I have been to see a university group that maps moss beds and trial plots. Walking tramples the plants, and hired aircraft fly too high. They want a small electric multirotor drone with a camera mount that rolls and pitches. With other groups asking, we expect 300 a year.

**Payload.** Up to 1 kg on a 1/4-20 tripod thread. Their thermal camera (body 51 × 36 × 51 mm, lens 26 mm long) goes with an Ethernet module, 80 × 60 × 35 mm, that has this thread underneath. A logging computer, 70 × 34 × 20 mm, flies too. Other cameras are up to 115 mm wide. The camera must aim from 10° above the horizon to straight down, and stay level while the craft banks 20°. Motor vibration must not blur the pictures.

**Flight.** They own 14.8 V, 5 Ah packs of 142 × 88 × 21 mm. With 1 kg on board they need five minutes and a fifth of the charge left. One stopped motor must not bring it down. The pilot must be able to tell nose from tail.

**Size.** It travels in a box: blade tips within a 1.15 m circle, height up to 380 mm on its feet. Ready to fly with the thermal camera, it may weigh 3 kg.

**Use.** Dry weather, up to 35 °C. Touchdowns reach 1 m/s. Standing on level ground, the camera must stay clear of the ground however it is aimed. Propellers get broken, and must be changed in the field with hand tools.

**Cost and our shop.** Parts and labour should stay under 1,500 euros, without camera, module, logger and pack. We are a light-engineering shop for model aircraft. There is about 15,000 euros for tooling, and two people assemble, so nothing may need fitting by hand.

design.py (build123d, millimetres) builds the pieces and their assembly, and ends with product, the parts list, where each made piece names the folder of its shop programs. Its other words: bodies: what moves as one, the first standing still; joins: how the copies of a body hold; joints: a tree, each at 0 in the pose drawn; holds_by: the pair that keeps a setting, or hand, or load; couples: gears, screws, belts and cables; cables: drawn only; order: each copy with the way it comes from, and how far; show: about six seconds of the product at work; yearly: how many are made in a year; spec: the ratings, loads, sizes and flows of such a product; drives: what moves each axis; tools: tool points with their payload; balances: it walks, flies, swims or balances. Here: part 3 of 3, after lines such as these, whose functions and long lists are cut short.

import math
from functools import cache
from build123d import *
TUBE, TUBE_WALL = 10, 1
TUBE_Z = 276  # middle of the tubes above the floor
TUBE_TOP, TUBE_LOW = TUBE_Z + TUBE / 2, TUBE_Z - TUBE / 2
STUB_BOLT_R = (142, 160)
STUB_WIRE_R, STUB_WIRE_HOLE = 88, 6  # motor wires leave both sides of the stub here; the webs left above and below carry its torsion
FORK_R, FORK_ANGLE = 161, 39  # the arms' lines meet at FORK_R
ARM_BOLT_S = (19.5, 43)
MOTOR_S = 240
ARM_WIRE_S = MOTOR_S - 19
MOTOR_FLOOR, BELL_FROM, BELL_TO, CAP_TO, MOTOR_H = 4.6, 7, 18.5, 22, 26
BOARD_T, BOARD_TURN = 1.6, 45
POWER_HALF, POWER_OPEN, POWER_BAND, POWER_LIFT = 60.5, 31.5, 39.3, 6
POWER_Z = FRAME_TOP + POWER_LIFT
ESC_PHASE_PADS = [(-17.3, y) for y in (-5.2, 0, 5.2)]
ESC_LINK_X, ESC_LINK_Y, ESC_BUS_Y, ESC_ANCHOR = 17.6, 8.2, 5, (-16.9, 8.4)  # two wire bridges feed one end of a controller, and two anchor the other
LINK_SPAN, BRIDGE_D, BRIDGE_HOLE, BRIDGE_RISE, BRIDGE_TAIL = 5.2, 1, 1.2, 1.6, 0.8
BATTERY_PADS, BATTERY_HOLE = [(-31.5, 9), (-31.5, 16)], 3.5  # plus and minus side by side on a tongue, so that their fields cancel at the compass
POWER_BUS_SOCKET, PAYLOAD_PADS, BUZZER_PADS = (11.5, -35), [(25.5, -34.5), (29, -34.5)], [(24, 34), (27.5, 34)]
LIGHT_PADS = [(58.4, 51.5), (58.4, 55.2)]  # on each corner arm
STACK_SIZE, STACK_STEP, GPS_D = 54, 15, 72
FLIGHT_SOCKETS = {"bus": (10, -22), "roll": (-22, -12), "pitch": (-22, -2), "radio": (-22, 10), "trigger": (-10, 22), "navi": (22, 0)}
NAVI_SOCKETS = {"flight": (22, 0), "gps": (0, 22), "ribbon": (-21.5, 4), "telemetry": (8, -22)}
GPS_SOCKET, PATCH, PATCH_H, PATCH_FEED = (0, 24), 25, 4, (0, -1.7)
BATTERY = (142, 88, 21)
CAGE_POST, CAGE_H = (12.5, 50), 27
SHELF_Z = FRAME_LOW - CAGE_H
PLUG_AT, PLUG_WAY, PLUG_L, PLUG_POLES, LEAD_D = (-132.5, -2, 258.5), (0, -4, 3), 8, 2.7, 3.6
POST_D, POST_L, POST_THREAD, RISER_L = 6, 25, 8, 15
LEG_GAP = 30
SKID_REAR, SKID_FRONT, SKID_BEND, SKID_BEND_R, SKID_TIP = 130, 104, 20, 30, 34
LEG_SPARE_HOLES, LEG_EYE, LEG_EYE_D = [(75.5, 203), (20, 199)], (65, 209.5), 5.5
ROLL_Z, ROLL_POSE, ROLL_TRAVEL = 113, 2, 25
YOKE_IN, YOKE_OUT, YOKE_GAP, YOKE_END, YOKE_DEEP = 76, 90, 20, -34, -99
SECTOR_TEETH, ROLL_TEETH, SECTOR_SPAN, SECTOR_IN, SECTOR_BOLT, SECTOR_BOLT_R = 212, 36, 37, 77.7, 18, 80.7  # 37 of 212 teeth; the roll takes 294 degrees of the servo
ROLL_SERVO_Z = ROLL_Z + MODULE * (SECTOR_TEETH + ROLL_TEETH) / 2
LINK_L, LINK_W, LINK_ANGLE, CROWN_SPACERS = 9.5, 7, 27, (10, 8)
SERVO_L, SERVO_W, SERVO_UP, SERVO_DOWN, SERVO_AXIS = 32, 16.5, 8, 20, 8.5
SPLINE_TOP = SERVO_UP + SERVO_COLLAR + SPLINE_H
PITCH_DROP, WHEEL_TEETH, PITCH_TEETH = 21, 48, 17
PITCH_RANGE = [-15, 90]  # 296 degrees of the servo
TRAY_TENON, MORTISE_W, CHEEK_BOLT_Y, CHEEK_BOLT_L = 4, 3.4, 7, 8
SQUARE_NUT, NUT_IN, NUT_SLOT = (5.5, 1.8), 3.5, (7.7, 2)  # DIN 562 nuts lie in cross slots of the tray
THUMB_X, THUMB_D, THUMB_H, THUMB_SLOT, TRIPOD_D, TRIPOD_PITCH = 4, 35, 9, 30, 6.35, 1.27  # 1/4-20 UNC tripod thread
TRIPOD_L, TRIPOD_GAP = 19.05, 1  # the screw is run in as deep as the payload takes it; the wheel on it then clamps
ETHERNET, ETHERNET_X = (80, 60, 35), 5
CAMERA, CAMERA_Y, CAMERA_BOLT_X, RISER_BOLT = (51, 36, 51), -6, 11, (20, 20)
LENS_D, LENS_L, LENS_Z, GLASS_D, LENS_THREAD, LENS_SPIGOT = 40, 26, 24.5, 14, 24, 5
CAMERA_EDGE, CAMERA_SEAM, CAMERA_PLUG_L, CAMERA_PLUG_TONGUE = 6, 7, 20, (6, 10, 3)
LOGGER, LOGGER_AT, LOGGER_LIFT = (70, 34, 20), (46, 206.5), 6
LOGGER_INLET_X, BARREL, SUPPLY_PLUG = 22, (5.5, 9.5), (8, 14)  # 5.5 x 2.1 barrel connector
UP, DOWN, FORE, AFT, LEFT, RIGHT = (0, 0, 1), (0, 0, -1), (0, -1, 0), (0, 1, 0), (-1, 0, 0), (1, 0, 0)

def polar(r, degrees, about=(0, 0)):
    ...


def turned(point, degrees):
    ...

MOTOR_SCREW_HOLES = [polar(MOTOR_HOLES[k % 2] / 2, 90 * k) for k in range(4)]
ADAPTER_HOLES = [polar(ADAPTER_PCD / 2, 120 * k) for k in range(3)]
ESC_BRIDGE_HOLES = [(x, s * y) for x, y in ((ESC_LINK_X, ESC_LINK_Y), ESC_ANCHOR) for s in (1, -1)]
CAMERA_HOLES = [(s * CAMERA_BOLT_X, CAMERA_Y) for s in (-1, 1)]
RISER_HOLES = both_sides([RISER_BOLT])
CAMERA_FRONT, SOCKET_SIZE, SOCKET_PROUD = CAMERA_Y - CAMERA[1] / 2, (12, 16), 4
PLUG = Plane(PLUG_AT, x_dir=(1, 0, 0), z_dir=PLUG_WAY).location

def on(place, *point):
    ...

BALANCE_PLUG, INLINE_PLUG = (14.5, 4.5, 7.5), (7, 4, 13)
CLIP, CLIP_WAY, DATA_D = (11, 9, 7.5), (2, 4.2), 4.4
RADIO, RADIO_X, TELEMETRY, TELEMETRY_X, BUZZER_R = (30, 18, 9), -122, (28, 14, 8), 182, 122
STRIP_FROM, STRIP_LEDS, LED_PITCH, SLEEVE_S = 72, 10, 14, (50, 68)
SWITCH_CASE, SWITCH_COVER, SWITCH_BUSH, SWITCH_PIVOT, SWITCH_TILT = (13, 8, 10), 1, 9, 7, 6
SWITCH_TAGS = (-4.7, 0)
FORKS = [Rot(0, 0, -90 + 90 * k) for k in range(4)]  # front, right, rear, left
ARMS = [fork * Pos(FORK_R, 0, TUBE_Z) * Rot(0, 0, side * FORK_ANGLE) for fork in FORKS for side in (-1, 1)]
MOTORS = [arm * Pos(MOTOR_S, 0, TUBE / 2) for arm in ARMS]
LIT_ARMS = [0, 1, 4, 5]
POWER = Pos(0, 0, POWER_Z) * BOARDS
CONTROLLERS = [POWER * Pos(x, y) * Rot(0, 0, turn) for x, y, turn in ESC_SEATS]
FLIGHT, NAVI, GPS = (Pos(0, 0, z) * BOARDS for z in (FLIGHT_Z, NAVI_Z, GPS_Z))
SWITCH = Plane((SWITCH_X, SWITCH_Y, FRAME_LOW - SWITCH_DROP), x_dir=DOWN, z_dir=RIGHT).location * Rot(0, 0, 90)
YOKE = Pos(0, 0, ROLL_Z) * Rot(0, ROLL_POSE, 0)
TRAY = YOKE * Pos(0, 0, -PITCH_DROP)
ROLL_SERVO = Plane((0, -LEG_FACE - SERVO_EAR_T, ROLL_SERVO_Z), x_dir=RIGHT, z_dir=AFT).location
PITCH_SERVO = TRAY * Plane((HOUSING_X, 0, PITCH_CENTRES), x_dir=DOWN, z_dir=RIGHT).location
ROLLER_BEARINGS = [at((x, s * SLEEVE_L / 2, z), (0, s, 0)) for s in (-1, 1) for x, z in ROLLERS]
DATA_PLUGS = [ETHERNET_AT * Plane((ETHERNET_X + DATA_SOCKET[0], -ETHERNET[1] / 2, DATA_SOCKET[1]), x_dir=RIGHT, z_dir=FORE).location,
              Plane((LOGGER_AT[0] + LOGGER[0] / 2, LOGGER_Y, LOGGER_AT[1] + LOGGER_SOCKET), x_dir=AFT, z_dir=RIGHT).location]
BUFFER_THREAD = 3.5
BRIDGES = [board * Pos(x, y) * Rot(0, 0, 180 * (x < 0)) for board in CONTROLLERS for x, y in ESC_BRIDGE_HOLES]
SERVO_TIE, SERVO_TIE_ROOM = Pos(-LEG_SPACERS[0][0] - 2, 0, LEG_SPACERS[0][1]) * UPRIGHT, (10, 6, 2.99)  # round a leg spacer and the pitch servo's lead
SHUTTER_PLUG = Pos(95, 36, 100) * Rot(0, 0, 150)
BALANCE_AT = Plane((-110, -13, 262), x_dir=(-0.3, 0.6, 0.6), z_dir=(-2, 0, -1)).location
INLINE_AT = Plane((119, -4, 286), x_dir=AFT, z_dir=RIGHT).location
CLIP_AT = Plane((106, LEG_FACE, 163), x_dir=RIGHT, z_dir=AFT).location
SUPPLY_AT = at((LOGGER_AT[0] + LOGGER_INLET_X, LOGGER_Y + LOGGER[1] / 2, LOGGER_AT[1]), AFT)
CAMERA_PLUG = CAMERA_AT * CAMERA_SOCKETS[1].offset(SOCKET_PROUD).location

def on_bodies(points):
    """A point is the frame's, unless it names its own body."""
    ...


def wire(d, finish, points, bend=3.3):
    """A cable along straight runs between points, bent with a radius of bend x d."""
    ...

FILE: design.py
def cores(d, finishes, points, row):
    """A flat lead that lies along row where it starts, and runs on without a twist."""
    bodies, spots = on_bodies(points)
    ways = [(b - a).normalized() for a, b in zip(spots, spots[1:])]
    side, sides = Vector(row), [Vector(row)]
    for before, after in zip(ways, ways[1:] + ways[-1:]):
        mitre = (before + after).normalized()
        sides.append(side - before * (side.dot(mitre) / before.dot(mitre)))
        side -= mitre * (2 * side.dot(mitre))
    shifts = [(k - (len(finishes) - 1) / 2) * (d + 0.05) for k in range(len(finishes))]
    return [wire(d, finish, [(body, spot + side * shift) for body, spot, side in zip(bodies, spots, sides)]) for finish, shift in zip(finishes, shifts)]


def ribbon(d, finish, count, points, row):
    """A wide flat lead: it bends about its own width only, and twists along its runs."""
    spots, sides = [Vector(p) for p in points], [Vector(row)]
    for a, b, c in zip(spots, spots[1:], spots[2:]):
        axis = (b - a).cross(c - b).normalized()
        sides.append(axis * math.copysign(1, axis.dot(sides[-1])))
    return [wire(d, finish, [spot + side * (k - (count - 1) / 2) * d for spot, side in zip(spots, sides + sides[-1:])]) for k in range(count)]


WIRE_D, WIRE_STEP, WIRE_LANE, CORE_D = 1.7, 1.85, 2.75, 1.2  # 20 and 26 AWG
PHASE_COLOURS, POLE_COLOURS = ("black rubber", "#3f74b5 plastic", "grey plastic"), ("red plastic", "black plastic")
SERVO_COLOURS, GREY = ("#5a3038 plastic", "red plastic", "#d8703a plastic"), ("grey plastic",)
BOARD_X, BOARD_Y = (Vector(*polar(1, BOARD_TURN + turn)) for turn in (0, 90))


def phase_wire(k, phase):
    """From motor k round its arm's right side, through the arm and the stub, to its controller."""
    fork, side, step = FORKS[k // 2], (-1, 1)[k % 2], (phase - 1) * WIRE_STEP
    loop, lane = lambda s, y, z: on(ARMS[k], s, -y, z), lambda s: on(ARMS[k], s, -side * WIRE_LANE, step)
    stub = lambda r, y, z: on(fork, r, side * y, TUBE_Z + z)
    pads = lambda board: sorted((on(fork.inverse() * board, *p) for p in ESC_PHASE_PADS), key=lambda p: p.X)
    pad = sorted((pads(board) for board in CONTROLLERS), key=lambda p: p[1].X)[k % 2 - 2][phase]
    swing = stub(pad.X - 4, 17, 7 + step / 4) if side > 0 else stub(pad.X + 9, 5 - pad.Y, 4 + step)
    bush = [(0, 0.9, 0.8 * step), (-1, 12, step)] if step else [(1.5, 1.7, 0), (-2, 10, 0)]  # the middle wire cuts the corner, so the three close up in the stub's bush
    return wire(WIRE_D, PHASE_COLOURS[phase], [
        loop(MOTOR_S - 8.3 + 0.7 * step, 8.3 + 0.7 * step, 9.3), loop(MOTOR_S - 13.5 + 0.7 * step, 14 + 0.7 * step, 7), loop(MOTOR_S - 8 + step, 13 + 0.7 * step, -14 + step), loop(ARM_WIRE_S + 6.3 + step / 3, step, -14 + step),
        loop(ARM_WIRE_S - 3.5, step, 0), loop(ARM_WIRE_S - 25, step, step), lane(ARM_BOLT_S[1] + 30), lane(WIRE_LANE * (1 + math.cos(math.radians(FORK_ANGLE))) / math.sin(math.radians(FORK_ANGLE))),
        stub(STUB_BOLT_R[0] - 10, WIRE_LANE, step), *[stub(STUB_WIRE_R + r, y, z) for r, y, z in bush], swing, stub(pad.X, side * pad.Y, 7.4), on(fork, pad)])


def bus_link(board, y):
    """A loop of thin wire from a controller's pad to the power board's."""
    return wire(0.6, "tin", [on(board, x, y, BOARD_T + z) for x, z in ((ESC_LINK_X, 0), (ESC_LINK_X, 3), (ESC_LINK_X + LINK_SPAN, 3), (ESC_LINK_X + LINK_SPAN, 0))])


def light_lead(k, pole):
    fork, side, z = FORKS[k // 2], (-1, 1)[k % 2], 1.1 * pole
    pad = on(fork.inverse() * POWER, *max((turned(LIGHT_PADS[pole], 90 * q) for q in range(4)), key=lambda p: on(fork.inverse() * POWER, *p).X))
    return wire(0.9, POLE_COLOURS[pole], [
        on(fork, pad), on(fork, pad.X, pad.Y, POWER_Z - 3.2 - z), on(fork, 92, side * 14, POWER_Z - 3.2 - z), on(fork, 125, side * 12, TUBE_Z - z), on(fork, FORK_R, side * 11, TUBE_Z - z),
        on(ARMS[k], 40, side * 7, -z), on(ARMS[k], 58, side * 7, -7 - z), on(ARMS[k], 67, side * (3 - 4 * pole), -7), on(ARMS[k], STRIP_FROM + 2, side * (2 - 4 * pole), -5.4)])


def rise(board, socket, height=0.0):
    return on(board, *socket, BOARD_T + height)


def from_flight(name, height, *onward):
    return [rise(FLIGHT, FLIGHT_SOCKETS[name]), rise(FLIGHT, FLIGHT_SOCKETS[name], height), *onward]


def battery_leads(pole):
    """From the battery's socket to the power board."""
    x, high, pad = PLUG_POLES * (2 * pole - 1), TUBE_LOW + LEAD_D / 2, on(POWER, *BATTERY_PADS[pole])
    return wire(LEAD_D, POLE_COLOURS[pole], [
        on(PLUG, x, 0, PLUG_L), on(PLUG, x, 0, 27 - 5 * pole), (-90, -25 + 4 * pole, high), (-62, -25 + 4 * pole, high), (pad.X, pad.Y, high), pad])


tray_point = lambda *p: ("tray", on(TRAY, *p))
tag = lambda k, z=0.0: on(SWITCH, SWITCH_TAGS[k], 0, -SWITCH_CASE[2] - 1.5) + Vector(0, 0, 1 + z)
from_navi = lambda name, height, *onward: [rise(NAVI, NAVI_SOCKETS[name]), rise(NAVI, NAVI_SOCKETS[name], height), *onward]
to_logger = lambda x: [(79 + x, 40, 246 - x), (76 + x, 84, 230), on(SUPPLY_AT, 0, 0, 24) + Vector(x, 0, 0), on(SUPPLY_AT, 0, 0, SUPPLY_PLUG[1]) + Vector(x, 0, 0)]
clipped = lambda along: on(CLIP_AT, CLIP_WAY[0], along, CLIP_WAY[1])
SHUTTER_SPLICE = (79, 24.5, 174)
CABLES = [
    *[phase_wire(k, phase) for k in range(8) for phase in range(3)],
    *[bus_link(board, s * ESC_BUS_Y) for board in CONTROLLERS for s in (-1, 1)],
    *[light_lead(k, pole) for k in LIT_ARMS for pole in range(2)],
    battery_leads(0), battery_leads(1),
    # balancing lead
    *ribbon(CORE_D, "white plastic", 5, [(-BATTERY[0] / 2, -20, SHELF_Z + 11), (-80, -20, SHELF_Z + 11), (-90, -17, 264), on(BALANCE_AT, 0, 0, -9), BALANCE_AT.position], AFT),
    # flight controller: supply and bus, navigation board, satellite board
    *cores(CORE_D, POLE_COLOURS + GREY * 3, from_flight("bus", 11, rise(POWER, POWER_BUS_SOCKET, 20), rise(POWER, POWER_BUS_SOCKET)), BOARD_X),
    *cores(CORE_D, POLE_COLOURS + GREY * 4, from_flight("navi", 8, rise(FLIGHT, (33, 0), 8), rise(NAVI, (33, 0), 8), rise(NAVI, NAVI_SOCKETS["flight"], 8), rise(NAVI, NAVI_SOCKETS["flight"])), BOARD_Y),
    *cores(CORE_D, POLE_COLOURS + GREY * 2, from_navi("gps", 5, on(GPS, *GPS_SOCKET, -5), on(GPS, *GPS_SOCKET, 0)), BOARD_X),

    # servos
    *cores(CORE_D, SERVO_COLOURS, from_flight("roll", 10.5, rise(POWER, (-50, -12), 14), rise(POWER, (-65, -12), 4), rise(POWER, (-65, -12), -28), (-28, -58, 231), (-28, -56, 211),
                                              (-34, -36, ROLL_SERVO_Z), (SERVO_AXIS - SERVO_L, -36, ROLL_SERVO_Z)), BOARD_Y),
    *cores(CORE_D, SERVO_COLOURS, from_flight("pitch", 10.5, rise(POWER, (-48, -2), 19), rise(POWER, (-67.5, -18), 6), rise(POWER, (-67.5, -18), -28), (-21, -63, 231), (-21, -62, 206), (-50, -44, 205),
                                              (-51, -6, 205), (-98, -9, 185), on(SERVO_TIE, -3.1, 0, 9), on(SERVO_TIE, -3.1, 0, -9), (-131, 8, 133), (-135, 4, 75), ("yoke", on(YOKE, -112, 0, -16)),
                                              ("yoke", on(PITCH_SERVO, SERVO_AXIS + 10, 0, 4 - SERVO_DOWN)), ("yoke", on(PITCH_SERVO, SERVO_AXIS, 0, 4 - SERVO_DOWN))), BOARD_Y),
    # receiver, telemetry, buzzer
    *cores(CORE_D, SERVO_COLOURS, from_flight("radio", 10.5, rise(POWER, (-46, 22), 15), rise(POWER, (-64, 23), 5), rise(POWER, (-66, 26), -13), (-80, -22, 276.7), (-91, -12, 276.3), (-97, -4, 286),
                                              (RADIO_X + RADIO[0] / 2 - 3, -4, 286)), BOARD_Y),
    *ribbon(CORE_D, "#d5d7dc plastic", 10, from_navi("ribbon", 12, rise(NAVI, (-38, 4), 11), (-76, -22, 294), (-80, -21, 278.5), (-96, -19, 278.5), (-103, -8, 302), (-112, 0, 302),
                                                     (-112, 0, TUBE_TOP + RADIO[2])), BOARD_Y),
    *cores(CORE_D, POLE_COLOURS + GREY * 2, from_navi("telemetry", 8, rise(NAVI, (12, -38), 8), rise(POWER, (26, -65), 6), rise(POWER, (28, -67), -12), (80, -24, 278), (96, -18, 278), on(INLINE_AT, 0, 0, -8),
                                                      INLINE_AT.position), BOARD_X),
    *cores(CORE_D, POLE_COLOURS + GREY * 2, [on(INLINE_AT, 0, 0, INLINE_PLUG[2]), on(INLINE_AT, 0, 0, INLINE_PLUG[2] + 6), (156, 0, 288), (TELEMETRY_X - TELEMETRY[0] / 2, 0, 288)], AFT),
    *[wire(0.9, finish, [on(POWER, *pad), on(POWER, *pad, -3.5), (x, 52, 285), (x - 12, 70, 285), (x - 12, 88, 281), (x - 12, 110, 282), (x - 12, BUZZER_R, 287 + x / 2), (-5.9, BUZZER_R, 287 + x / 2)])
      for pad, x, finish in zip(BUZZER_PADS, (-7.5, -4.5), POLE_COLOURS)],
    # payload: trigger, supply round the pack's corner and through the switch, camera supply, data
    *cores(1, SERVO_COLOURS[::2], from_flight("trigger", 8, rise(POWER, (-4, 48), 16), rise(POWER, (12, 66), 6), rise(POWER, (12, 66), -28), (-26, 58, 231), (-28, 54, 203), (-33, 34, 182), (0, 32, 172),
                                              (28, 30, 182), (62, 25, 185), SHUTTER_SPLICE), BOARD_X),
    wire(2.4, "black rubber", [SHUTTER_SPLICE, (96, 24, 163), (101, 38, 125), on(SHUTTER_PLUG, 0, 0, 10), SHUTTER_PLUG.position]),
    wire(1.4, "red plastic", [on(POWER, *PAYLOAD_PADS[0], 0), on(POWER, *PAYLOAD_PADS[0], -4.6), (43, -20, 282), (44, -48, 275), (47, -49, 262), (76.5, -48, 261), tag(0, -1) + Vector(0, -1, 0)]),
    wire(1.4, "red plastic", [tag(1, -2), tag(1, -9), (79, 0, 249), *to_logger(-0.8)]),
    wire(1.4, "black plastic", [on(POWER, *PAYLOAD_PADS[1], 0), on(POWER, *PAYLOAD_PADS[1], -4.6), (46, -20, 282), (46, -46, 275), (48, -51, 264), (79, -50, 257), (80, -30, 250), (81, 0, 248), *to_logger(0.8)]),
    wire(3, "black rubber", [(60, 46, LOGGER_AT[1] - LOGGER[2] / 2), (60, 46, 179), (62, 98, 171), (64, 94, 137), tray_point(60, 40, 6), tray_point(60, 10, -10), tray_point(ETHERNET_X + ETHERNET[0] / 2, 10, -10)]),
    wire(3, "#55565c plastic", [("tray", on(CAMERA_PLUG, 0, 0, CAMERA_PLUG_L)), tray_point(64, CAMERA_Y, 39), tray_point(64, -28, 28), tray_point(42, -32, 22), tray_point(0, -32, 17), tray_point(-42, -30, 22),
                                tray_point(-52, -8, 24), tray_point(-50, 12, 0), tray_point(ETHERNET_X - ETHERNET[0] / 2, 12, -4)]),
    wire(DATA_D, "#4aa3df plastic", [("tray", on(DATA_PLUGS[0], 0, 0, 10)), ("tray", on(DATA_PLUGS[0], 0, 0, 25)), tray_point(-62, -58, -13), tray_point(-62, -34, -23), tray_point(-12, -39, -23), tray_point(34, -39, 14),
                                     tray_point(42, 14, 26), (54, 62, 118), (92, 56, 128), clipped(18), clipped(-12), on(DATA_PLUGS[1], 0, 0, 42), on(DATA_PLUGS[1], 0, 0, 10)]),
]


# ================================================================ product
def copies(name, numbers):
    return [f"{name}-{k}" for k in (range(1, numbers + 1) if isinstance(numbers, int) else numbers)]


def made(folder, material, finish, **more):
    return {"folder": folder, "material": material, "finish": finish, **more}


def sold(name, material, finish, grams, *threads, **more):
    return {"bought": name, "material": material, "finish": finish, "grams": grams, **({"threads": list(threads)} if threads else {}), **more}


def thread(d, start, end, male=False):
    return {"male": male, "d": d, "pitch": {2: 0.4, 3: 0.5, 6: 0.75, LENS_THREAD: 0.5, TRIPOD_D: TRIPOD_PITCH}[d], "from": list(start), "to": list(end)}


def step(names, way, travel=30):
    return {"put": names, "from": list(way), "travel": travel}


laminate = lambda folder: made(folder, "phenolic laminate", "#25272c plastic")
steel = lambda name, finish="stainless steel": {"bought": name, "finish": finish}
ALLOY, TUBE_ALLOY, BLACK, BRIGHT, BLACK_STEEL = "aluminium 6061-T6", "aluminium 6063-T6", "black anodised", "aluminium", "blackened steel"
MOTOR = "brushless outrunner motor 2827, 760 KV, 14.8 V 10 A 110 W, shaft 3.175"
SERVO = "hobby servo mini 31 g, metal gears, 360 degree magnetic encoder, 5 V 1 A, 0.45 N m"
BEARING = "flanged ball bearing F693ZZ 3 x 8 x 4"
THERMAL = "thermal camera 324 x 256 with 14 mm lens, 5 V 1.5 W"
MODULE_NAME = "Ethernet module for the thermal camera, 15 V 3 W"
PACK = "lithium polymer flight pack 4S, 14.8 V 5 Ah 20 C, with leads, female T plug and balancing lead"
TOGGLE = "miniature lever switch for the payload, single pole, 2 A 30 V"
MOTOR_FIXED, MOTOR_TURNING = ("base", "stator", "windings", "bearing"), ("shaft", "cap", "ring", "magnets")
stacking = lambda length, deep=7: (thread(3, (0, 0, 0), (0, 0, deep)), thread(3, (0, 0, length), (0, 0, length + 6), True))
PROPELLERS = [f"{('Clockwise', 'Anticlockwise')[k % 2]} propeller-{k // 2 + 1}" for k in range(8)]
ARM_NAMES = copies("Front arm", 2) + copies("Arm", 6)
motor_unit = lambda k: [f"Motor {part}-{k}" for part in MOTOR_FIXED + MOTOR_TURNING] + [f"Motor bearing-{k + 8}"]
servo_unit = lambda k: [f"Servo case-{k}", f"Servo output-{k}", *copies("Servo case screw", range(4 * k - 3, 4 * k + 1))]
bearings = lambda numbers: copies("Bearing inner ring", numbers) + copies("Bearing outer ring", numbers)
ROLL_RATIO, PITCH_RATIO = SECTOR_TEETH / ROLL_TEETH, WHEEL_TEETH / PITCH_TEETH
SERVO_STALL, SERVO_SPEED, MESH_EFFICIENCY = 0.45, 430, 0.9
PITCH_AXIS, YOKE_UP = on(YOKE, 1, 0, 0) - YOKE.position, on(YOKE, 0, 0, 1) - YOKE.position

YOKE_STEPS = [
    {"put": ["Yoke plate-1"]}, step(["Gear sector-1"], AFT), step(copies("Sector screw", 2), FORE), step(copies("Yoke spacer", 2), AFT), step(copies("Yoke screw", 2), FORE),
    {"group": "pitch drive", "steps": [
        {"put": ["Pitch housing-1"]}, step(bearings([9]), PITCH_AXIS), step(servo_unit(2), PITCH_AXIS), step(copies("Servo screw", range(5, 9)), PITCH_AXIS),
        step(["Pitch pinion-1"], PITCH_AXIS), step(["Pinion screw-2"], PITCH_AXIS)]},
    step(["@pitch drive"], AFT),
    {"group": "pivot", "steps": [{"put": ["Pivot block-1"]}, step(bearings([10]), -PITCH_AXIS)]},
    step(["@pivot"], AFT), step(copies("Block screw", 4) + ["Crown bolt-1"], FORE, 35),
    step(["Long crown spacer-1"], AFT), step(["Cable link-1"], AFT), step(["Short crown spacer-1"], AFT)]
TRAY_STEPS = [
    {"put": ["Tray-1"]}, step(copies("Cheek nut", 4) + ["Tray mat-1"], YOKE_UP),
    {"group": "driven cheek", "steps": [
        {"put": ["Pitch hub-1"]}, step(["Pitch wheel-1"], PITCH_AXIS), step(["Driven cheek-1"], PITCH_AXIS), step(["Hub washer-1"], PITCH_AXIS), step(copies("Wheel screw", 3), PITCH_AXIS)]},
    step(["@driven cheek"], -PITCH_AXIS), step(copies("Cheek screw", 2), -PITCH_AXIS),
    {"group": "idle cheek", "steps": [{"put": ["Idle cheek-1"]}, step(["Pivot bush-1"], -PITCH_AXIS)]}, step(["@idle cheek"], PITCH_AXIS), step(copies("Cheek screw", (3, 4)), PITCH_AXIS)]
# The front leg lies on its face while the rollers and the yoke are stacked on it.
MOUNT_STEPS = [
    {"put": ["Leg plate-1"]}, step(servo_unit(1), FORE), step(copies("Nut plate", 2), AFT), step(copies("Servo screw", 4), FORE), step(copies("Skid grommet", 2), FORE),
    step(copies("Leg spacer", 4) + copies("Rail block", 2), AFT), step(copies("Leg screw", 6) + copies("Roller bolt", 4), FORE, 45), step(copies("Roller collar", 4), AFT, 45),
    {"group": "yoke", "steps": YOKE_STEPS}, step(["@yoke"], AFT, 70), step(["Roll pinion-1"], AFT), step(["Pinion screw-1"], AFT),
    step(bearings(range(1, 5)), AFT, 45), step(copies("Roller sleeve", 4), AFT, 45), step(bearings(range(5, 9)), AFT), step(copies("Roller collar", range(5, 9)), AFT),
    step(["Yoke plate-2"], AFT), step(copies("Yoke screw", (3, 4)) + copies("Block screw", range(5, 9)) + ["Crown nut-1"], AFT),
    {"group": "rear leg", "steps": [
        {"put": ["Leg plate-2"]}, step([*copies("Skid grommet", (3, 4)), "Cable clip-1"], AFT), step(copies("Logger screw", 2), FORE), step(copies("Logger spacer", 2), AFT),
        step(["Logging computer-1"], AFT), step(["Data plug-2"], RIGHT)]},
    step(["@rear leg"], AFT, 50), step(copies("Leg screw", range(7, 13)) + copies("Roller nut", 4), AFT, 45),
    {"group": "tray", "steps": TRAY_STEPS}, step(["@tray"], -YOKE_UP, 60), step(["Pivot screw-1"], -PITCH_AXIS), step(["Bush screw-1"], PITCH_AXIS),
    step(copies("Skid", 2), FORE, 160), step(copies("Skid ring", (3, 4)), AFT),
    {"put": copies("Skid ring", (1,)), "along": "Skid-1"}, {"put": copies("Skid ring", (2,)), "along": "Skid-2"}, step(copies("Skid cap", 2), (0, *polar(1, 180 - SKID_BEND)), 10),
    {"group": "deck", "steps": [
        {"put": ["Damper deck-1"]}, step(copies("Deck stringer", 2), UP), step(copies("Stringer bolt", 4), UP), step(copies("Stringer nut", 4), DOWN),
        step(copies("Hanger post", 4), UP), step(copies("Deck screw", 4), DOWN), step(copies("Hanger standoff", 4), UP)]},
    step(["@deck"], UP), step(copies("Damper rail", 2), FORE, 200), step(copies("Rail screw", 4), UP), step(copies("Damper", 4), UP, 20)]


def arm_steps(k):
    """The motor's wires are drawn through the straight, open tube."""
    pair = (2 * k - 1, 2 * k)
    return {"group": f"arm {k}", "steps": [
        {"put": [ARM_NAMES[k - 1]]}, step([f"Wire bush-{k}"], DOWN, 10), step(copies("Crush spacer", pair), UP), step(motor_unit(k), UP), step(copies("Motor screw", pair), DOWN),
        step([f"Prop adapter-{k}"], UP), step(copies("Adapter screw", range(3 * k - 2, 3 * k + 1)), UP)]}


def fork_steps(k):
    """The wires are led on into the stub before the upper plate closes the fork and the bolts go in."""
    pair, bolts = (2 * k - 1, 2 * k), range(6 * k - 5, 6 * k + 1)
    return {"group": f"fork {k}", "steps": [
        {"put": [f"Fork plate-{k}"]}, step([f"Stub-{k}"], UP), *[step([f"Stub wire bush-{n}"], on(FORKS[k - 1], 0, side, 0), 10) for n, side in zip(pair, (-1, 1))],
        *[entry for n in pair for entry in (arm_steps(n), step([f"@arm {n}"], UP))],
        step([f"Fork plate-{k + 4}"], UP), step(copies("Fork bolt", bolts), UP), step(copies("Fork nut", bolts), DOWN)]}


ORDER = [
    {"put": ["Lower centre plate-1"]}, step(copies("Cage post", 4), DOWN), step(copies("Cage screw", 4), UP), step(copies("Dome tab", 4), UP),
    step(["Switch bracket-1"], DOWN), step(copies("Bracket screw", 6), DOWN), step(copies("Bracket nut", 6), UP),
    step(["Switch case-1", "Switch bush-1", "Switch lever-1"], LEFT), step(["Switch nut-1"], RIGHT),
    *[entry for k in range(1, 5) for entry in (fork_steps(k), step([f"@fork {k}"], UP, 40))],
    step(copies("Crush spacer", range(17, 25)) + copies("Centre spacer", 4), UP), step(["Upper centre plate-1"], UP),
    *[entry for bolt, holder, count in (("Hub bolt", "Hub nut", 8), ("Board bolt", "Board spacer", 4), ("Stack bolt", "Stack mount", 4))
      for entry in (step(copies(bolt, count), DOWN), step(copies(holder, count), UP))],
    {"put": ["Arm tape-1"], "in_place": "wound"}, step(copies("Light strip", 4), DOWN),
    {"group": "power", "steps": [{"put": ["Power board-1"]}, step(copies("Motor controller", 8), UP), step(copies("Wire bridge", len(BRIDGES)), UP, 10)]}, step(["@power"], UP), step(copies("Board nut", 4), UP),
    step(["Flight controller-1"], UP), step(copies("Stack standoff", 4), UP), step(["Navigation board-1"], UP), step(copies("Stack standoff", range(5, 9)), UP),
    step(["Satellite board-1"], UP), step(copies("Stack nut", 4), UP), step(["Patch aerial-1", "Radio receiver-1", "Telemetry module-1", "Telemetry plug-1", "Buzzer-1"], UP),
    {"group": "shelf", "steps": [{"put": ["Battery shelf-1"]}, step(["Battery stop-1"], UP)]}, step(["@shelf"], DOWN), step(copies("Cage screw", range(5, 9)), DOWN),
    step(copies("Clamp plate", 2), UP), step(copies("Clamp bolt", 4), UP, 40), step(copies("Crossbar", 2), DOWN), step(copies("Clamp nut", 4), DOWN),
    {"group": "mount", "steps": MOUNT_STEPS}, step(["@mount"], DOWN, 60), step(copies("Crossbar screw", 4), UP), step(["Supply plug-1"], AFT, 12),
    {"group": "payload", "steps": [
        {"put": ["Camera body-1", "Camera lens-1", "Camera glass-1", *copies("Camera socket", 2)]}, step(["Camera riser-1"], -YOKE_UP), step(copies("Camera screw", 2), -YOKE_UP),
        step(["Ethernet module-1", *copies("Module socket", 2)], -YOKE_UP), step(copies("Riser screw", 2), YOKE_UP), step(["Data plug-1"], FORE), step(["Camera plug-1"], PITCH_AXIS)]},
    step(["@payload"], FORE, 90),
    {"group": "thumb screw", "steps": [{"put": ["Thumb wheel-1"]}, step(["Tripod screw-1"], -YOKE_UP)]}, step(["@thumb screw"], -YOKE_UP, 12),
    step(["Battery-1", "Battery plus lead-1", "Battery minus lead-1", "Battery plug-1"], LEFT, 170), {"put": copies("Battery strap", 2), "in_place": "wound"},
    step(["Balance plug-1"], LEFT, 20), step(["Battery socket-1"], PLUG_WAY, 8),  # the balance plug follows the pack on its lead
    {"put": ["Battery lead tie-1", "Servo lead tie-1"], "in_place": "tied"}, step(["Shutter plug-1"], DOWN),
    step(copies("Dome dot", 4), UP), step(["Dome-1"], UP, 100),
    step(PROPELLERS, UP), step(copies("Prop washer", 8), UP), step(copies("Prop nut", 8), UP)]
spin = lambda turns: {f"rotor {k + 1}": (-360, 360)[k % 2] * turns for k in range(8)}

product = {
    "name": "Eight-rotor survey drone with a two-axis camera mount",
    "yearly": 300,
    "balances": True,
    "pieces": {
        "Lower centre plate": laminate("lower_centre_plate"), "Upper centre plate": laminate("upper_centre_plate"), "Fork plate": laminate("fork_plate"),
        "Battery shelf": laminate("battery_shelf"), "Battery stop": laminate("battery_stop"), "Clamp plate": laminate("clamp_plate"), "Damper deck": laminate("damper_deck"), "Damper rail": laminate("damper_rail"),
        "Leg plate": laminate("leg_plate"), "Yoke plate": laminate("yoke_plate"), "Cable link": laminate("cable_link"),
        "Driven cheek": laminate("driven_cheek"), "Idle cheek": laminate("idle_cheek"), "Tray": laminate("tray"),
        "Stub": made("stub", TUBE_ALLOY, BLACK), "Arm": made("arm", TUBE_ALLOY, BLACK), "Front arm": made("arm", TUBE_ALLOY, "#d9382f anodised"),
        "Deck stringer": made("deck_stringer", TUBE_ALLOY, BLACK),
        "Prop adapter": made("prop_adapter", ALLOY, BLACK),
        "Clockwise propeller": made("propeller_cw", "PA6-GF30", "#33353b plastic"), "Anticlockwise propeller": made("propeller_ccw", "PA6-GF30", "#33353b plastic"),
        "Dome": made("dome", "PETG", "clear"),
        "Dome tab": made("dome_tab", "aluminium 5052-H32", BRIGHT), "Switch bracket": made("switch_bracket", "aluminium 5052-H32", BRIGHT),
        "Power board": made("power_board", "FR4", "black"), "Motor controller": made("motor_controller", "FR4", "black"),
        "Flight controller": made("flight_controller", "FR4", "black"), "Navigation board": made("navigation_board", "FR4", "black"), "Satellite board": made("satellite_board", "FR4", "black"),
        "Crossbar": made("crossbar", ALLOY, BRIGHT), "Hanger post": made("hanger_post", ALLOY, BRIGHT), "Rail block": made("rail_block", ALLOY, BLACK),
        "Skid": made("skid", ALLOY, "#8f8a86 anodised"),
        "Roller collar": made("roller_collar", ALLOY, BRIGHT), "Roller sleeve": made("roller_sleeve", ALLOY, BRIGHT),
        "Gear sector": made("gear_sector", "acetal (POM)", "black plastic"), "Pitch wheel": made("pitch_wheel", "acetal (POM)", "black plastic"),
        "Roll pinion": made("roll_pinion", ALLOY, BLACK), "Pitch pinion": made("pitch_pinion", ALLOY, BLACK),
        "Pitch housing": made("pitch_housing", ALLOY, BLACK), "Pivot block": made("pivot_block", ALLOY, BLACK), "Pitch hub": made("pitch_hub", ALLOY, BRIGHT),
        "Pivot bush": made("pivot_bush", ALLOY, BRIGHT), "Tray mat": made("tray_mat", "rubber", "#b9bcc4 rubber"), "Camera riser": made("camera_riser", ALLOY, BRIGHT),
        "Thumb wheel": made("thumb_wheel", ALLOY, BLACK), "Nut plate": made("nut_plate", ALLOY, BRIGHT),
        "Motor base": sold(MOTOR, "aluminium", BLACK, 7, *[thread(3, (*p, 0), (*p, MOTOR_FLOOR)) for p in MOTOR_SCREW_HOLES]),
        "Motor stator": sold(MOTOR, "electrical steel", "steel", 13), "Motor windings": sold(MOTOR, "copper", "copper", 9), "Motor bearing": sold(MOTOR, "steel", "steel", 0.8),
        "Motor shaft": sold(MOTOR, "steel", "steel", 1.8), "Motor ring": sold(MOTOR, "steel", "#e6dfcb chrome", 6.5), "Motor magnets": sold(MOTOR, "steel", "nickel plated", 9),
        "Motor cap": sold(MOTOR, "aluminium", BLACK, 5, *[thread(2, (*p, MOTOR_H), (*p, CAP_TO)) for p in ADAPTER_HOLES]),
        "Servo case": sold(SERVO, "PA6-GF30", "black plastic", 29), "Servo output": sold(SERVO, "brass", "brass", 2, thread(3, (0, 0, SPLINE_TOP), (0, 0, SPLINE_TOP - 6))),
        "Servo case screw": sold(SERVO, "steel", "zinc steel", 0.1),
        "Bearing inner ring": sold(BEARING, "steel", "steel", 0.35), "Bearing outer ring": sold(BEARING, "steel", "steel", 0.6),
        "Battery": sold(PACK, "pouch cells", "#1d1f24 plastic", 505), "Battery plug": sold(PACK, "PA6", "#c8474f plastic", 3),
        "Battery plus lead": sold(PACK, "copper wire in silicone", "red plastic", 4), "Battery minus lead": sold(PACK, "copper wire in silicone", "black plastic", 4),
        "Battery strap": sold("hook-and-loop strap 12 x 400", "fabric", "#33353b fabric", 4, flexible=True),
        "Battery socket": sold("T power connector, male half, keyed by its blades, 60 A, 100 A peak", "PA6", "#c8474f plastic", 2.5),
        "Balance plug": sold("JST XH housing, 5 poles, crimped on its lead", "PA6", "white plastic", 0.5),
        "Telemetry plug": sold("in-line connector pair, 4 poles, 1 A, crimped on its leads", "PA6", "white plastic", 0.4),
        "Supply plug": sold("barrel plug 5.5 x 2.1, moulded on its lead", "PVC", "black plastic", 3),
        "Camera plug": sold("camera lead's plug with hood, moulded on its lead", "PVC", "#3a3c42 plastic", 3),
        "Wire bridge": sold("wire link, tinned copper 1.0, bent to a span of 5.2", "copper", "tin", 0.08),
        "Cable clip": sold("self-adhesive clip for a 4.5 mm cable", "PA6", "black plastic", 0.5),
        "Light strip": sold("LED strip 15 V 0.1 A, self-adhesive, 140 long", "flexible circuit", "#efe6d8 plastic", 2),
        "Arm tape": sold("self-adhesive cloth tape 18 wide", "fabric", "black fabric", 0.3, flexible=True),
        "Stub wire bush": sold("slit nylon snap bush for a 6 mm hole, bore 5, 1 mm panel", "PA6", "black plastic", 0.04, flexible=True),
        "Wire bush": sold("slit nylon snap bush for a 7.5 mm hole, bore 6.5, 1 mm panel", "PA6", "black plastic", 0.05, flexible=True),
        **{name: sold("cable tie 2.5 x 100, nylon, 80 N", "PA6", "black plastic", 0.2, flexible=True) for name in ("Battery lead tie", "Servo lead tie")},
        "Shutter plug": sold("angled jack plug 2.5 mm, moulded on its lead", "PVC", "black plastic", 1.5),
        "Dome dot": sold("hook-and-loop dots, self-adhesive pair, 14 across", "fabric", "white fabric", 0.2),
        "Radio receiver": sold("radio control receiver 2.4 GHz, 5 V 0.06 A, on foam tape", "circuit board", "#2c2f36 plastic", 9),
        "Telemetry module": sold("telemetry radio module 5 V 0.2 A, on foam tape", "circuit board", "#555c6e plastic", 7),
        "Buzzer": sold("buzzer 12 mm, 15 V 0.03 A", "PBT", "black plastic", 2),
        "Patch aerial": sold("ceramic satellite patch aerial 25 x 25 x 4", "ceramic", "#d9b3a4 plastic", 9),
        "Switch case": sold(TOGGLE, "thermoset plastic", "#b8385a plastic", 1.4), "Switch lever": sold(TOGGLE, "brass", "chrome", 0.9),
        "Switch bush": sold(TOGGLE, "brass", "nickel plated", 1.5, thread(6, (0, 0, 0), (0, 0, SWITCH_BUSH), True)),
        "Switch nut": sold("panel nut M6 x 0.75", "brass", "nickel plated", 0.4, thread(6, (0, 0, 0), (0, 0, 2))),
        "Damper": sold("silicone damping ball 15 x 8.5 for 8 mm holes", "silicone", "#f07a28 rubber", 1.3, flexible=True),
        "Skid grommet": sold("rubber grommet for an 8 mm hole, 8 x 5, 1.5 mm panel", "rubber", "black rubber", 0.3, flexible=True),
        "Skid ring": sold("rubber ring 5 x 14 x 4", "rubber", "black rubber", 0.55, flexible=True),
        "Skid cap": sold("rubber end cap, bore 5.8, for 6 mm tube", "rubber", "black rubber", 0.15, flexible=True),
        "Camera body": sold(THERMAL, "aluminium", "#e4e4ec paint", 95, *[thread(3, (*p, 0), (*p, 6)) for p in CAMERA_HOLES],
                            thread(LENS_THREAD, (0, CAMERA_FRONT, LENS_Z), (0, CAMERA_FRONT + 7, LENS_Z))),
        "Camera lens": sold(THERMAL, "aluminium", BLACK, 50, thread(LENS_THREAD, (0, 0, 0), (0, 0, -LENS_SPIGOT), True)),
        "Camera glass": sold(THERMAL, "germanium", "#b4aede chrome", 4), "Camera socket": sold(THERMAL, "PA6", "black plastic", 2),
        "Ethernet module": sold(MODULE_NAME, "aluminium", "#2b2d33 paint", 150, thread(TRIPOD_D, (THUMB_X, 0, 0), (THUMB_X, 0, 8)), *[thread(3, (*p, ETHERNET[2]), (*p, ETHERNET[2] - 6)) for p in RISER_HOLES]),
        "Module socket": sold(MODULE_NAME, "brass", "nickel plated", 3),
        "Logging computer": sold("single-board logging computer in a case, 15 V 3 W", "aluminium", "#c4c6cc paint", 60,
                                 *[thread(3, (x - LOGGER_AT[0], -LOGGER[1] / 2, z - LOGGER_AT[1]), (x - LOGGER_AT[0], 6 - LOGGER[1] / 2, z - LOGGER_AT[1])) for x, z in LEG_SPARE_HOLES]),
        "Data plug": sold("RJ45 plug with boot", "PC", "#e8483f plastic", 2),
        "Tripod screw": sold("low-head socket screw 1/4-20 UNC x 3/4", "steel", "stainless steel", 5, thread(TRIPOD_D, (0, 0, 0), (0, 0, -TRIPOD_L), True)),
        "Stack mount": sold("rubber buffer mount 8 x 15 M3, stud 6 mm and hole tapped 3.5", "steel and rubber", "black rubber", 2.2, *stacking(STACK_STEP, BUFFER_THREAD)),
        "Stack standoff": sold("male-female hexagon standoff M3 x 15 + 6, nylon", "PA6", "black plastic", 0.45, *stacking(STACK_STEP)),
        "Hanger standoff": sold("male-female hexagon standoff M3 x 15 + 6, black steel", "steel", BLACK_STEEL, 2.9, *stacking(RISER_L)),
        **{name: sold(f"hexagon pillar M3 x {length}, tapped through, aluminium", "aluminium", BLACK, round(0.05 * length, 2), thread(3, (0, 0, 0), (0, 0, length)))
           for name, length in (("Cage post", CAGE_H), ("Board spacer", POWER_LIFT))},
        "Leg spacer": sold("aluminium round spacer M3 x 30, threaded, outside 6", "aluminium", BLACK, 1.8, thread(3, (0, 0, 0), (0, 0, LEG_GAP))),
        "Yoke spacer": sold("aluminium round spacer M3 x 20, threaded, outside 6", "aluminium", BLACK, 1.2, thread(3, (0, 0, 0), (0, 0, YOKE_GAP))),
        **{name: sold(f"aluminium round spacer M3 x {length}, plain, outside 6", "aluminium", BLACK, round(0.055 * length, 2))
           for name, length in (("Centre spacer", TUBE), ("Long crown spacer", CROWN_SPACERS[0]), ("Short crown spacer", CROWN_SPACERS[1]), ("Logger spacer", LOGGER_LIFT))},
        "Crush spacer": sold("aluminium round spacer M3 x 9, plain, outside 5", "aluminium", BLACK, 0.28),
        "Cheek nut": sold("square nut DIN 562 M3", "steel", "stainless steel", 0.35, thread(3, (0, 0, 0), (0, 0, SQUARE_NUT[1]))),
        **{name: steel(f"ISO7380 M3x{length}") for name, length in (
            ("Fork bolt", 18), ("Stack bolt", 16), ("Hub bolt", 18), ("Motor screw", 14), ("Board bolt", 25), ("Bracket screw", 8), ("Cage screw", 8), ("Clamp bolt", 28), ("Crossbar screw", 10),
            ("Deck screw", 8), ("Rail screw", 8), ("Leg screw", 8), ("Pinion screw", 6), ("Yoke screw", 8), ("Crown bolt", 30), ("Pivot screw", 12), ("Wheel screw", 8),
            ("Bush screw", 8), ("Stringer bolt", 20), ("Cheek screw", CHEEK_BOLT_L), ("Riser screw", 8), ("Camera screw", 10))},
        "Roller bolt": steel("ISO4762 M3x40"), "Block screw": steel("ISO7380 M3x6", BLACK_STEEL), "Logger screw": steel("ISO7380 M3x12", BLACK_STEEL), "Servo screw": steel("ISO7380 M2.5x8"),
        "Adapter screw": steel("ISO4762 M2x6", BLACK_STEEL), "Sector screw": steel("ISO7380 M3x8", BLACK_STEEL),
        **{name: steel("ISO10511 M3") for name in ("Fork nut", "Hub nut", "Board nut", "Bracket nut", "Clamp nut", "Roller nut", "Crown nut", "Stringer nut")},
        "Stack nut": sold("hexagon nut M3, nylon", "PA6", "black plastic", 0.06, thread(3, (0, 0, 0), (0, 0, 2.4))),
        "Prop nut": steel("ISO7040 M5", BLACK_STEEL), "Prop washer": steel("ISO7089 M5", BLACK_STEEL), "Hub washer": steel("ISO7089 M3"),
    },
    "bodies": {
        "frame": [],  # airframe and legs count as one body, though the dampers give between them
        **{f"rotor {k}": [*(f"Motor {part}-{k}" for part in MOTOR_TURNING), f"Prop adapter-{k}", *copies("Adapter screw", range(3 * k - 2, 3 * k + 1)), PROPELLERS[k - 1], f"Prop washer-{k}", f"Prop nut-{k}"]
           for k in range(1, 9)},
        **{f"roller {k}": [f"Bearing outer ring-{k}"] for k in range(1, 9)},
        "switch": ["Switch lever-1"],
        "roll pinion": ["Servo output-1", "Roll pinion-1", "Pinion screw-1"],
        "yoke": [*copies("Yoke plate", 2), "Gear sector-1", *copies("Yoke spacer", 2), *copies("Yoke screw", 4), *copies("Sector screw", 2), *copies("Block screw", 8), "Long crown spacer-1", "Short crown spacer-1", "Cable link-1",
                 "Crown bolt-1", "Crown nut-1", "Pitch housing-1", "Pivot block-1", *copies("Bearing outer ring", (9, 10)), "Servo case-2", *copies("Servo case screw", range(5, 9)), *copies("Servo screw", range(5, 9))],
        "pitch pinion": ["Servo output-2", "Pitch pinion-1", "Pinion screw-2"],
        "tray": ["Tray-1", "Tray mat-1", "Driven cheek-1", "Idle cheek-1", "Pitch hub-1", "Pitch wheel-1", "Hub washer-1", "Pivot bush-1", "Pivot screw-1", "Bush screw-1",
                 *copies("Bearing inner ring", (9, 10)), *copies("Wheel screw", 3), *copies("Cheek screw", 4), *copies("Cheek nut", 4), "Thumb wheel-1", "Tripod screw-1",
                 "Ethernet module-1", *copies("Module socket", 2), "Camera riser-1", *copies("Riser screw", 2), *copies("Camera screw", 2), "Camera body-1", "Camera lens-1", "Camera glass-1",
                 *copies("Camera socket", 2), "Camera plug-1", "Data plug-1"],
    },
    "joins": [
        # Every screw in a tapped metal hole takes medium threadlocker, except the tripod screw.
        *[[f"Wire bridge-{k + 1}", board, "solder"] for k in range(len(BRIDGES)) for board in (f"Motor controller-{k // len(ESC_BRIDGE_HOLES) + 1}", "Power board-1")],
        ["Patch aerial-1", "Satellite board-1", "solder"],  # its feed pin is soldered, and tape holds its base
        *[[f"Light strip-{n + 1}", ARM_NAMES[k], "glue"] for n, k in enumerate(LIT_ARMS)], ["Arm tape-1", "Front arm-1", "glue"],
        *[[f"Dome dot-{k}", other, "glue"] for k in range(1, 5) for other in (f"Dome tab-{k}", "Dome-1")],  # each dot is a hook-and-loop pair, so the dome peels off
        ["Radio receiver-1", "Stub-4", "glue"], ["Telemetry module-1", "Fork plate-6", "glue"], ["Buzzer-1", "Stub-3", "glue"],  # double-sided foam tape
        ["Tray mat-1", "Tray-1", "glue"], ["Pivot bush-1", "Idle cheek-1", "glue"], ["Cable clip-1", "Leg plate-2", "glue"],
        *[[name, other, "tie"] for name in copies("Battery strap", 2) for other in ("Battery-1", "Battery shelf-1")],  # closed by hook and loop
        ["Battery lead tie-1", "Lower centre plate-1", "tie"], ["Servo lead tie-1", "Leg spacer-1", "tie"],
        *[[f"Stub wire bush-{k + 1}", f"Stub-{k // 2 + 1}", "snap"] for k in range(8)], *[[f"Wire bush-{k + 1}", name, "snap"] for k, name in enumerate(ARM_NAMES)],
        *[[f"Damper-{k}", other, "snap"] for k in range(1, 5) for other in ("Damper deck-1", f"Damper rail-{2 - k % 2}")],
        *[[f"Skid grommet-{k}", f"Leg plate-{(k + 1) // 2}", "snap"] for k in range(1, 5)],
        *[[f"{name}-{k}", f"Skid-{2 - k % 2}", "press"] for name, count in (("Skid grommet", 4), ("Skid ring", 4), ("Skid cap", 2)) for k in range(1, count + 1)],
        ["Bearing outer ring-9", "Pitch housing-1", "press"], ["Bearing outer ring-10", "Pivot block-1", "press"],
        ["Camera glass-1", "Camera lens-1", "glue"], *[[name, "Camera body-1", "press"] for name in copies("Camera socket", 2)],  # as the camera is sold
        # Sprung contacts grip these plugs, and they are pulled by hand
        ["Battery socket-1", "Battery plug-1", "press"], ["Supply plug-1", "Logging computer-1", "press"], ["Camera plug-1", "Camera socket-2", "press"],
        ["Data plug-1", "Ethernet module-1", "snap"], ["Data plug-2", "Logging computer-1", "snap"],
    ],
    "joints": [
        *[{"name": f"rotor {k}", "type": "hinge", "on": "frame", "moves": f"rotor {k}", "at": motor.position, "axis": UP} for k, motor in enumerate(MOTORS, 1)],
        {"name": "roll", "type": "hinge", "on": "frame", "moves": "yoke", "at": YOKE.position, "axis": AFT, "range": [-ROLL_TRAVEL - ROLL_POSE, ROLL_TRAVEL - ROLL_POSE]},
        {"name": "pitch", "type": "hinge", "on": "yoke", "moves": "tray", "at": TRAY.position, "axis": PITCH_AXIS, "range": PITCH_RANGE},
        {"name": "roll pinion", "type": "hinge", "on": "frame", "moves": "roll pinion", "at": ROLL_SERVO.position, "axis": AFT},
        {"name": "pitch pinion", "type": "hinge", "on": "yoke", "moves": "pitch pinion", "at": PITCH_SERVO.position, "axis": PITCH_AXIS},
        {"name": "switch", "type": "hinge", "on": "frame", "moves": "switch", "at": on(SWITCH, 0, 0, SWITCH_PIVOT), "axis": on(SWITCH, 0, 1, 0) - SWITCH.position, "range": [0, 2 * SWITCH_TILT],
         "holds_by": ["Switch lever-1", "Switch bush-1"]},
        *[{"name": f"roller {k}", "type": "hinge", "on": "frame", "moves": f"roller {k}", "at": place.position, "axis": AFT} for k, place in enumerate(ROLLER_BEARINGS, 1)],
    ],
    "couples": [
        {"follows": "roll pinion", "drive": "roll", "ratio": -ROLL_RATIO, "between": ["Roll pinion-1", "Gear sector-1"]},
        {"follows": "pitch pinion", "drive": "pitch", "ratio": -PITCH_RATIO, "between": ["Pitch pinion-1", "Pitch wheel-1"]},
        # The yoke's weight turns the inner rollers; the outer ones turn only when it lifts
        *[{"follows": f"roller {k + 1}", "drive": "roll", "between": [f"Bearing outer ring-{k + 1}", f"Yoke plate-{k // 4 + 1}"], "friction": True} for k in range(8)],
    ],
    "drives": [
        # 760 rpm/V gives 0.0126 N m/A: 6 A steady, 10 A peak. A rotor hovers at 6500 rpm and 3.9 A, and lifts 7.3 N at 9800 rpm and 8.5 A
        *[{"joint": f"rotor {k}", "by": [f"Motor stator-{k}", f"Motor magnets-{k}"], "rated": 0.07, "peak": 0.12, "speed": 58800} for k in range(1, 9)],
        *[{"joint": name, "by": [f"Servo case-{k}", f"Servo output-{k}"], "rated": round(SERVO_STALL * ratio * MESH_EFFICIENCY / 3, 2), "peak": round(SERVO_STALL * ratio * MESH_EFFICIENCY, 2),
           "speed": round(SERVO_SPEED / ratio)} for k, name, ratio in ((1, "roll", ROLL_RATIO), (2, "pitch", PITCH_RATIO))],
    ],
    "tools": [{"on": "Tray-1", "at": on(TRAY, THUMB_X, 0, 8), "payload_kg": 1}],
    # Rail BAT, 14.8 V, 21 A in hover and 80 A at most: battery, keyed plug (the only isolation), 12 AWG leads, power board.
    #   The motors' feed has no fuse and the pack no cut-off, since either would drop the craft; the flight controller reads the voltage and sounds the buzzer.
    #   Motors 1 to 8, 10 A each: their controllers, fed by two wire bridges and commanded by two bus links; three phase wires through stub and arm.
    #     Each controller reads its current from a shunt and amplifier, at 0.2 V an ampere.
    #   Light strips, 0.1 A each: 0.5 A fuses and pads on the power board's corner arms, two wires each.
    #   Logging computer and Ethernet module, 0.5 A: 1.5 A fuse, payload pads, toggle switch, two wires, barrel plug; on to the tray by the black lead. The camera is fed by the module.
    #   Flight controller, 1.2 A: 2 A slow fuse, five-core lead with 2 A plugs, the bus and the buzzer's line. Buzzer, 0.03 A: 0.5 A fuse, two wires from its pads.
    # Rail 5V_SERVO, 3 A: a step-down converter of its own on the flight controller, current-limited, behind a 1.25 A fast fuse. A fault in the mount stops only the mount.
    #   Roll and pitch servos, 1 A each, with their own encoders: JST PH sockets roll and pitch, three-core leads.
    # Rail 5V, 1 A: a second converter on the flight controller, for the autopilot alone.
    #   Receiver: a PicoBlade socket, which no servo's plug fits. Navigation board: its lead, and from there the satellite board, the telemetry module and the ribbon.
    #   Shutter: socket trigger, and a lead whose plug hangs free while the thermal camera is fitted.
    # Rail 3V3, 0.15 A: a regulator on each autopilot board, for gyroscopes, accelerometer, barometer, compass and satellite receiver.
    # Slack: the pitch servo's lead has 20 mm, the payload's supply 30 mm and the data cable over 100 mm more than the farthest pose takes.
    # No brakes and no stop button: the controllers stop when bus commands cease.
    "cables": CABLES,
    "order": ORDER,
    "show": [
        {"move": spin(2), "seconds": 1},
        {"move": {**spin(6), "pitch": 90}, "seconds": 1.5, "steady": True},
        {"move": {**spin(9), "roll": 18}, "seconds": 1, "steady": True},
        {"move": {**spin(13), "roll": -22, "pitch": 40}, "seconds": 1.5, "steady": True},
        {"move": {**spin(16), "roll": 0, "pitch": 0}, "seconds": 1},
    ],
    "spec": {"grams": 2500, "volts": 14.8, "mates": [["Tripod screw-1", "1/4-20"]]},
}
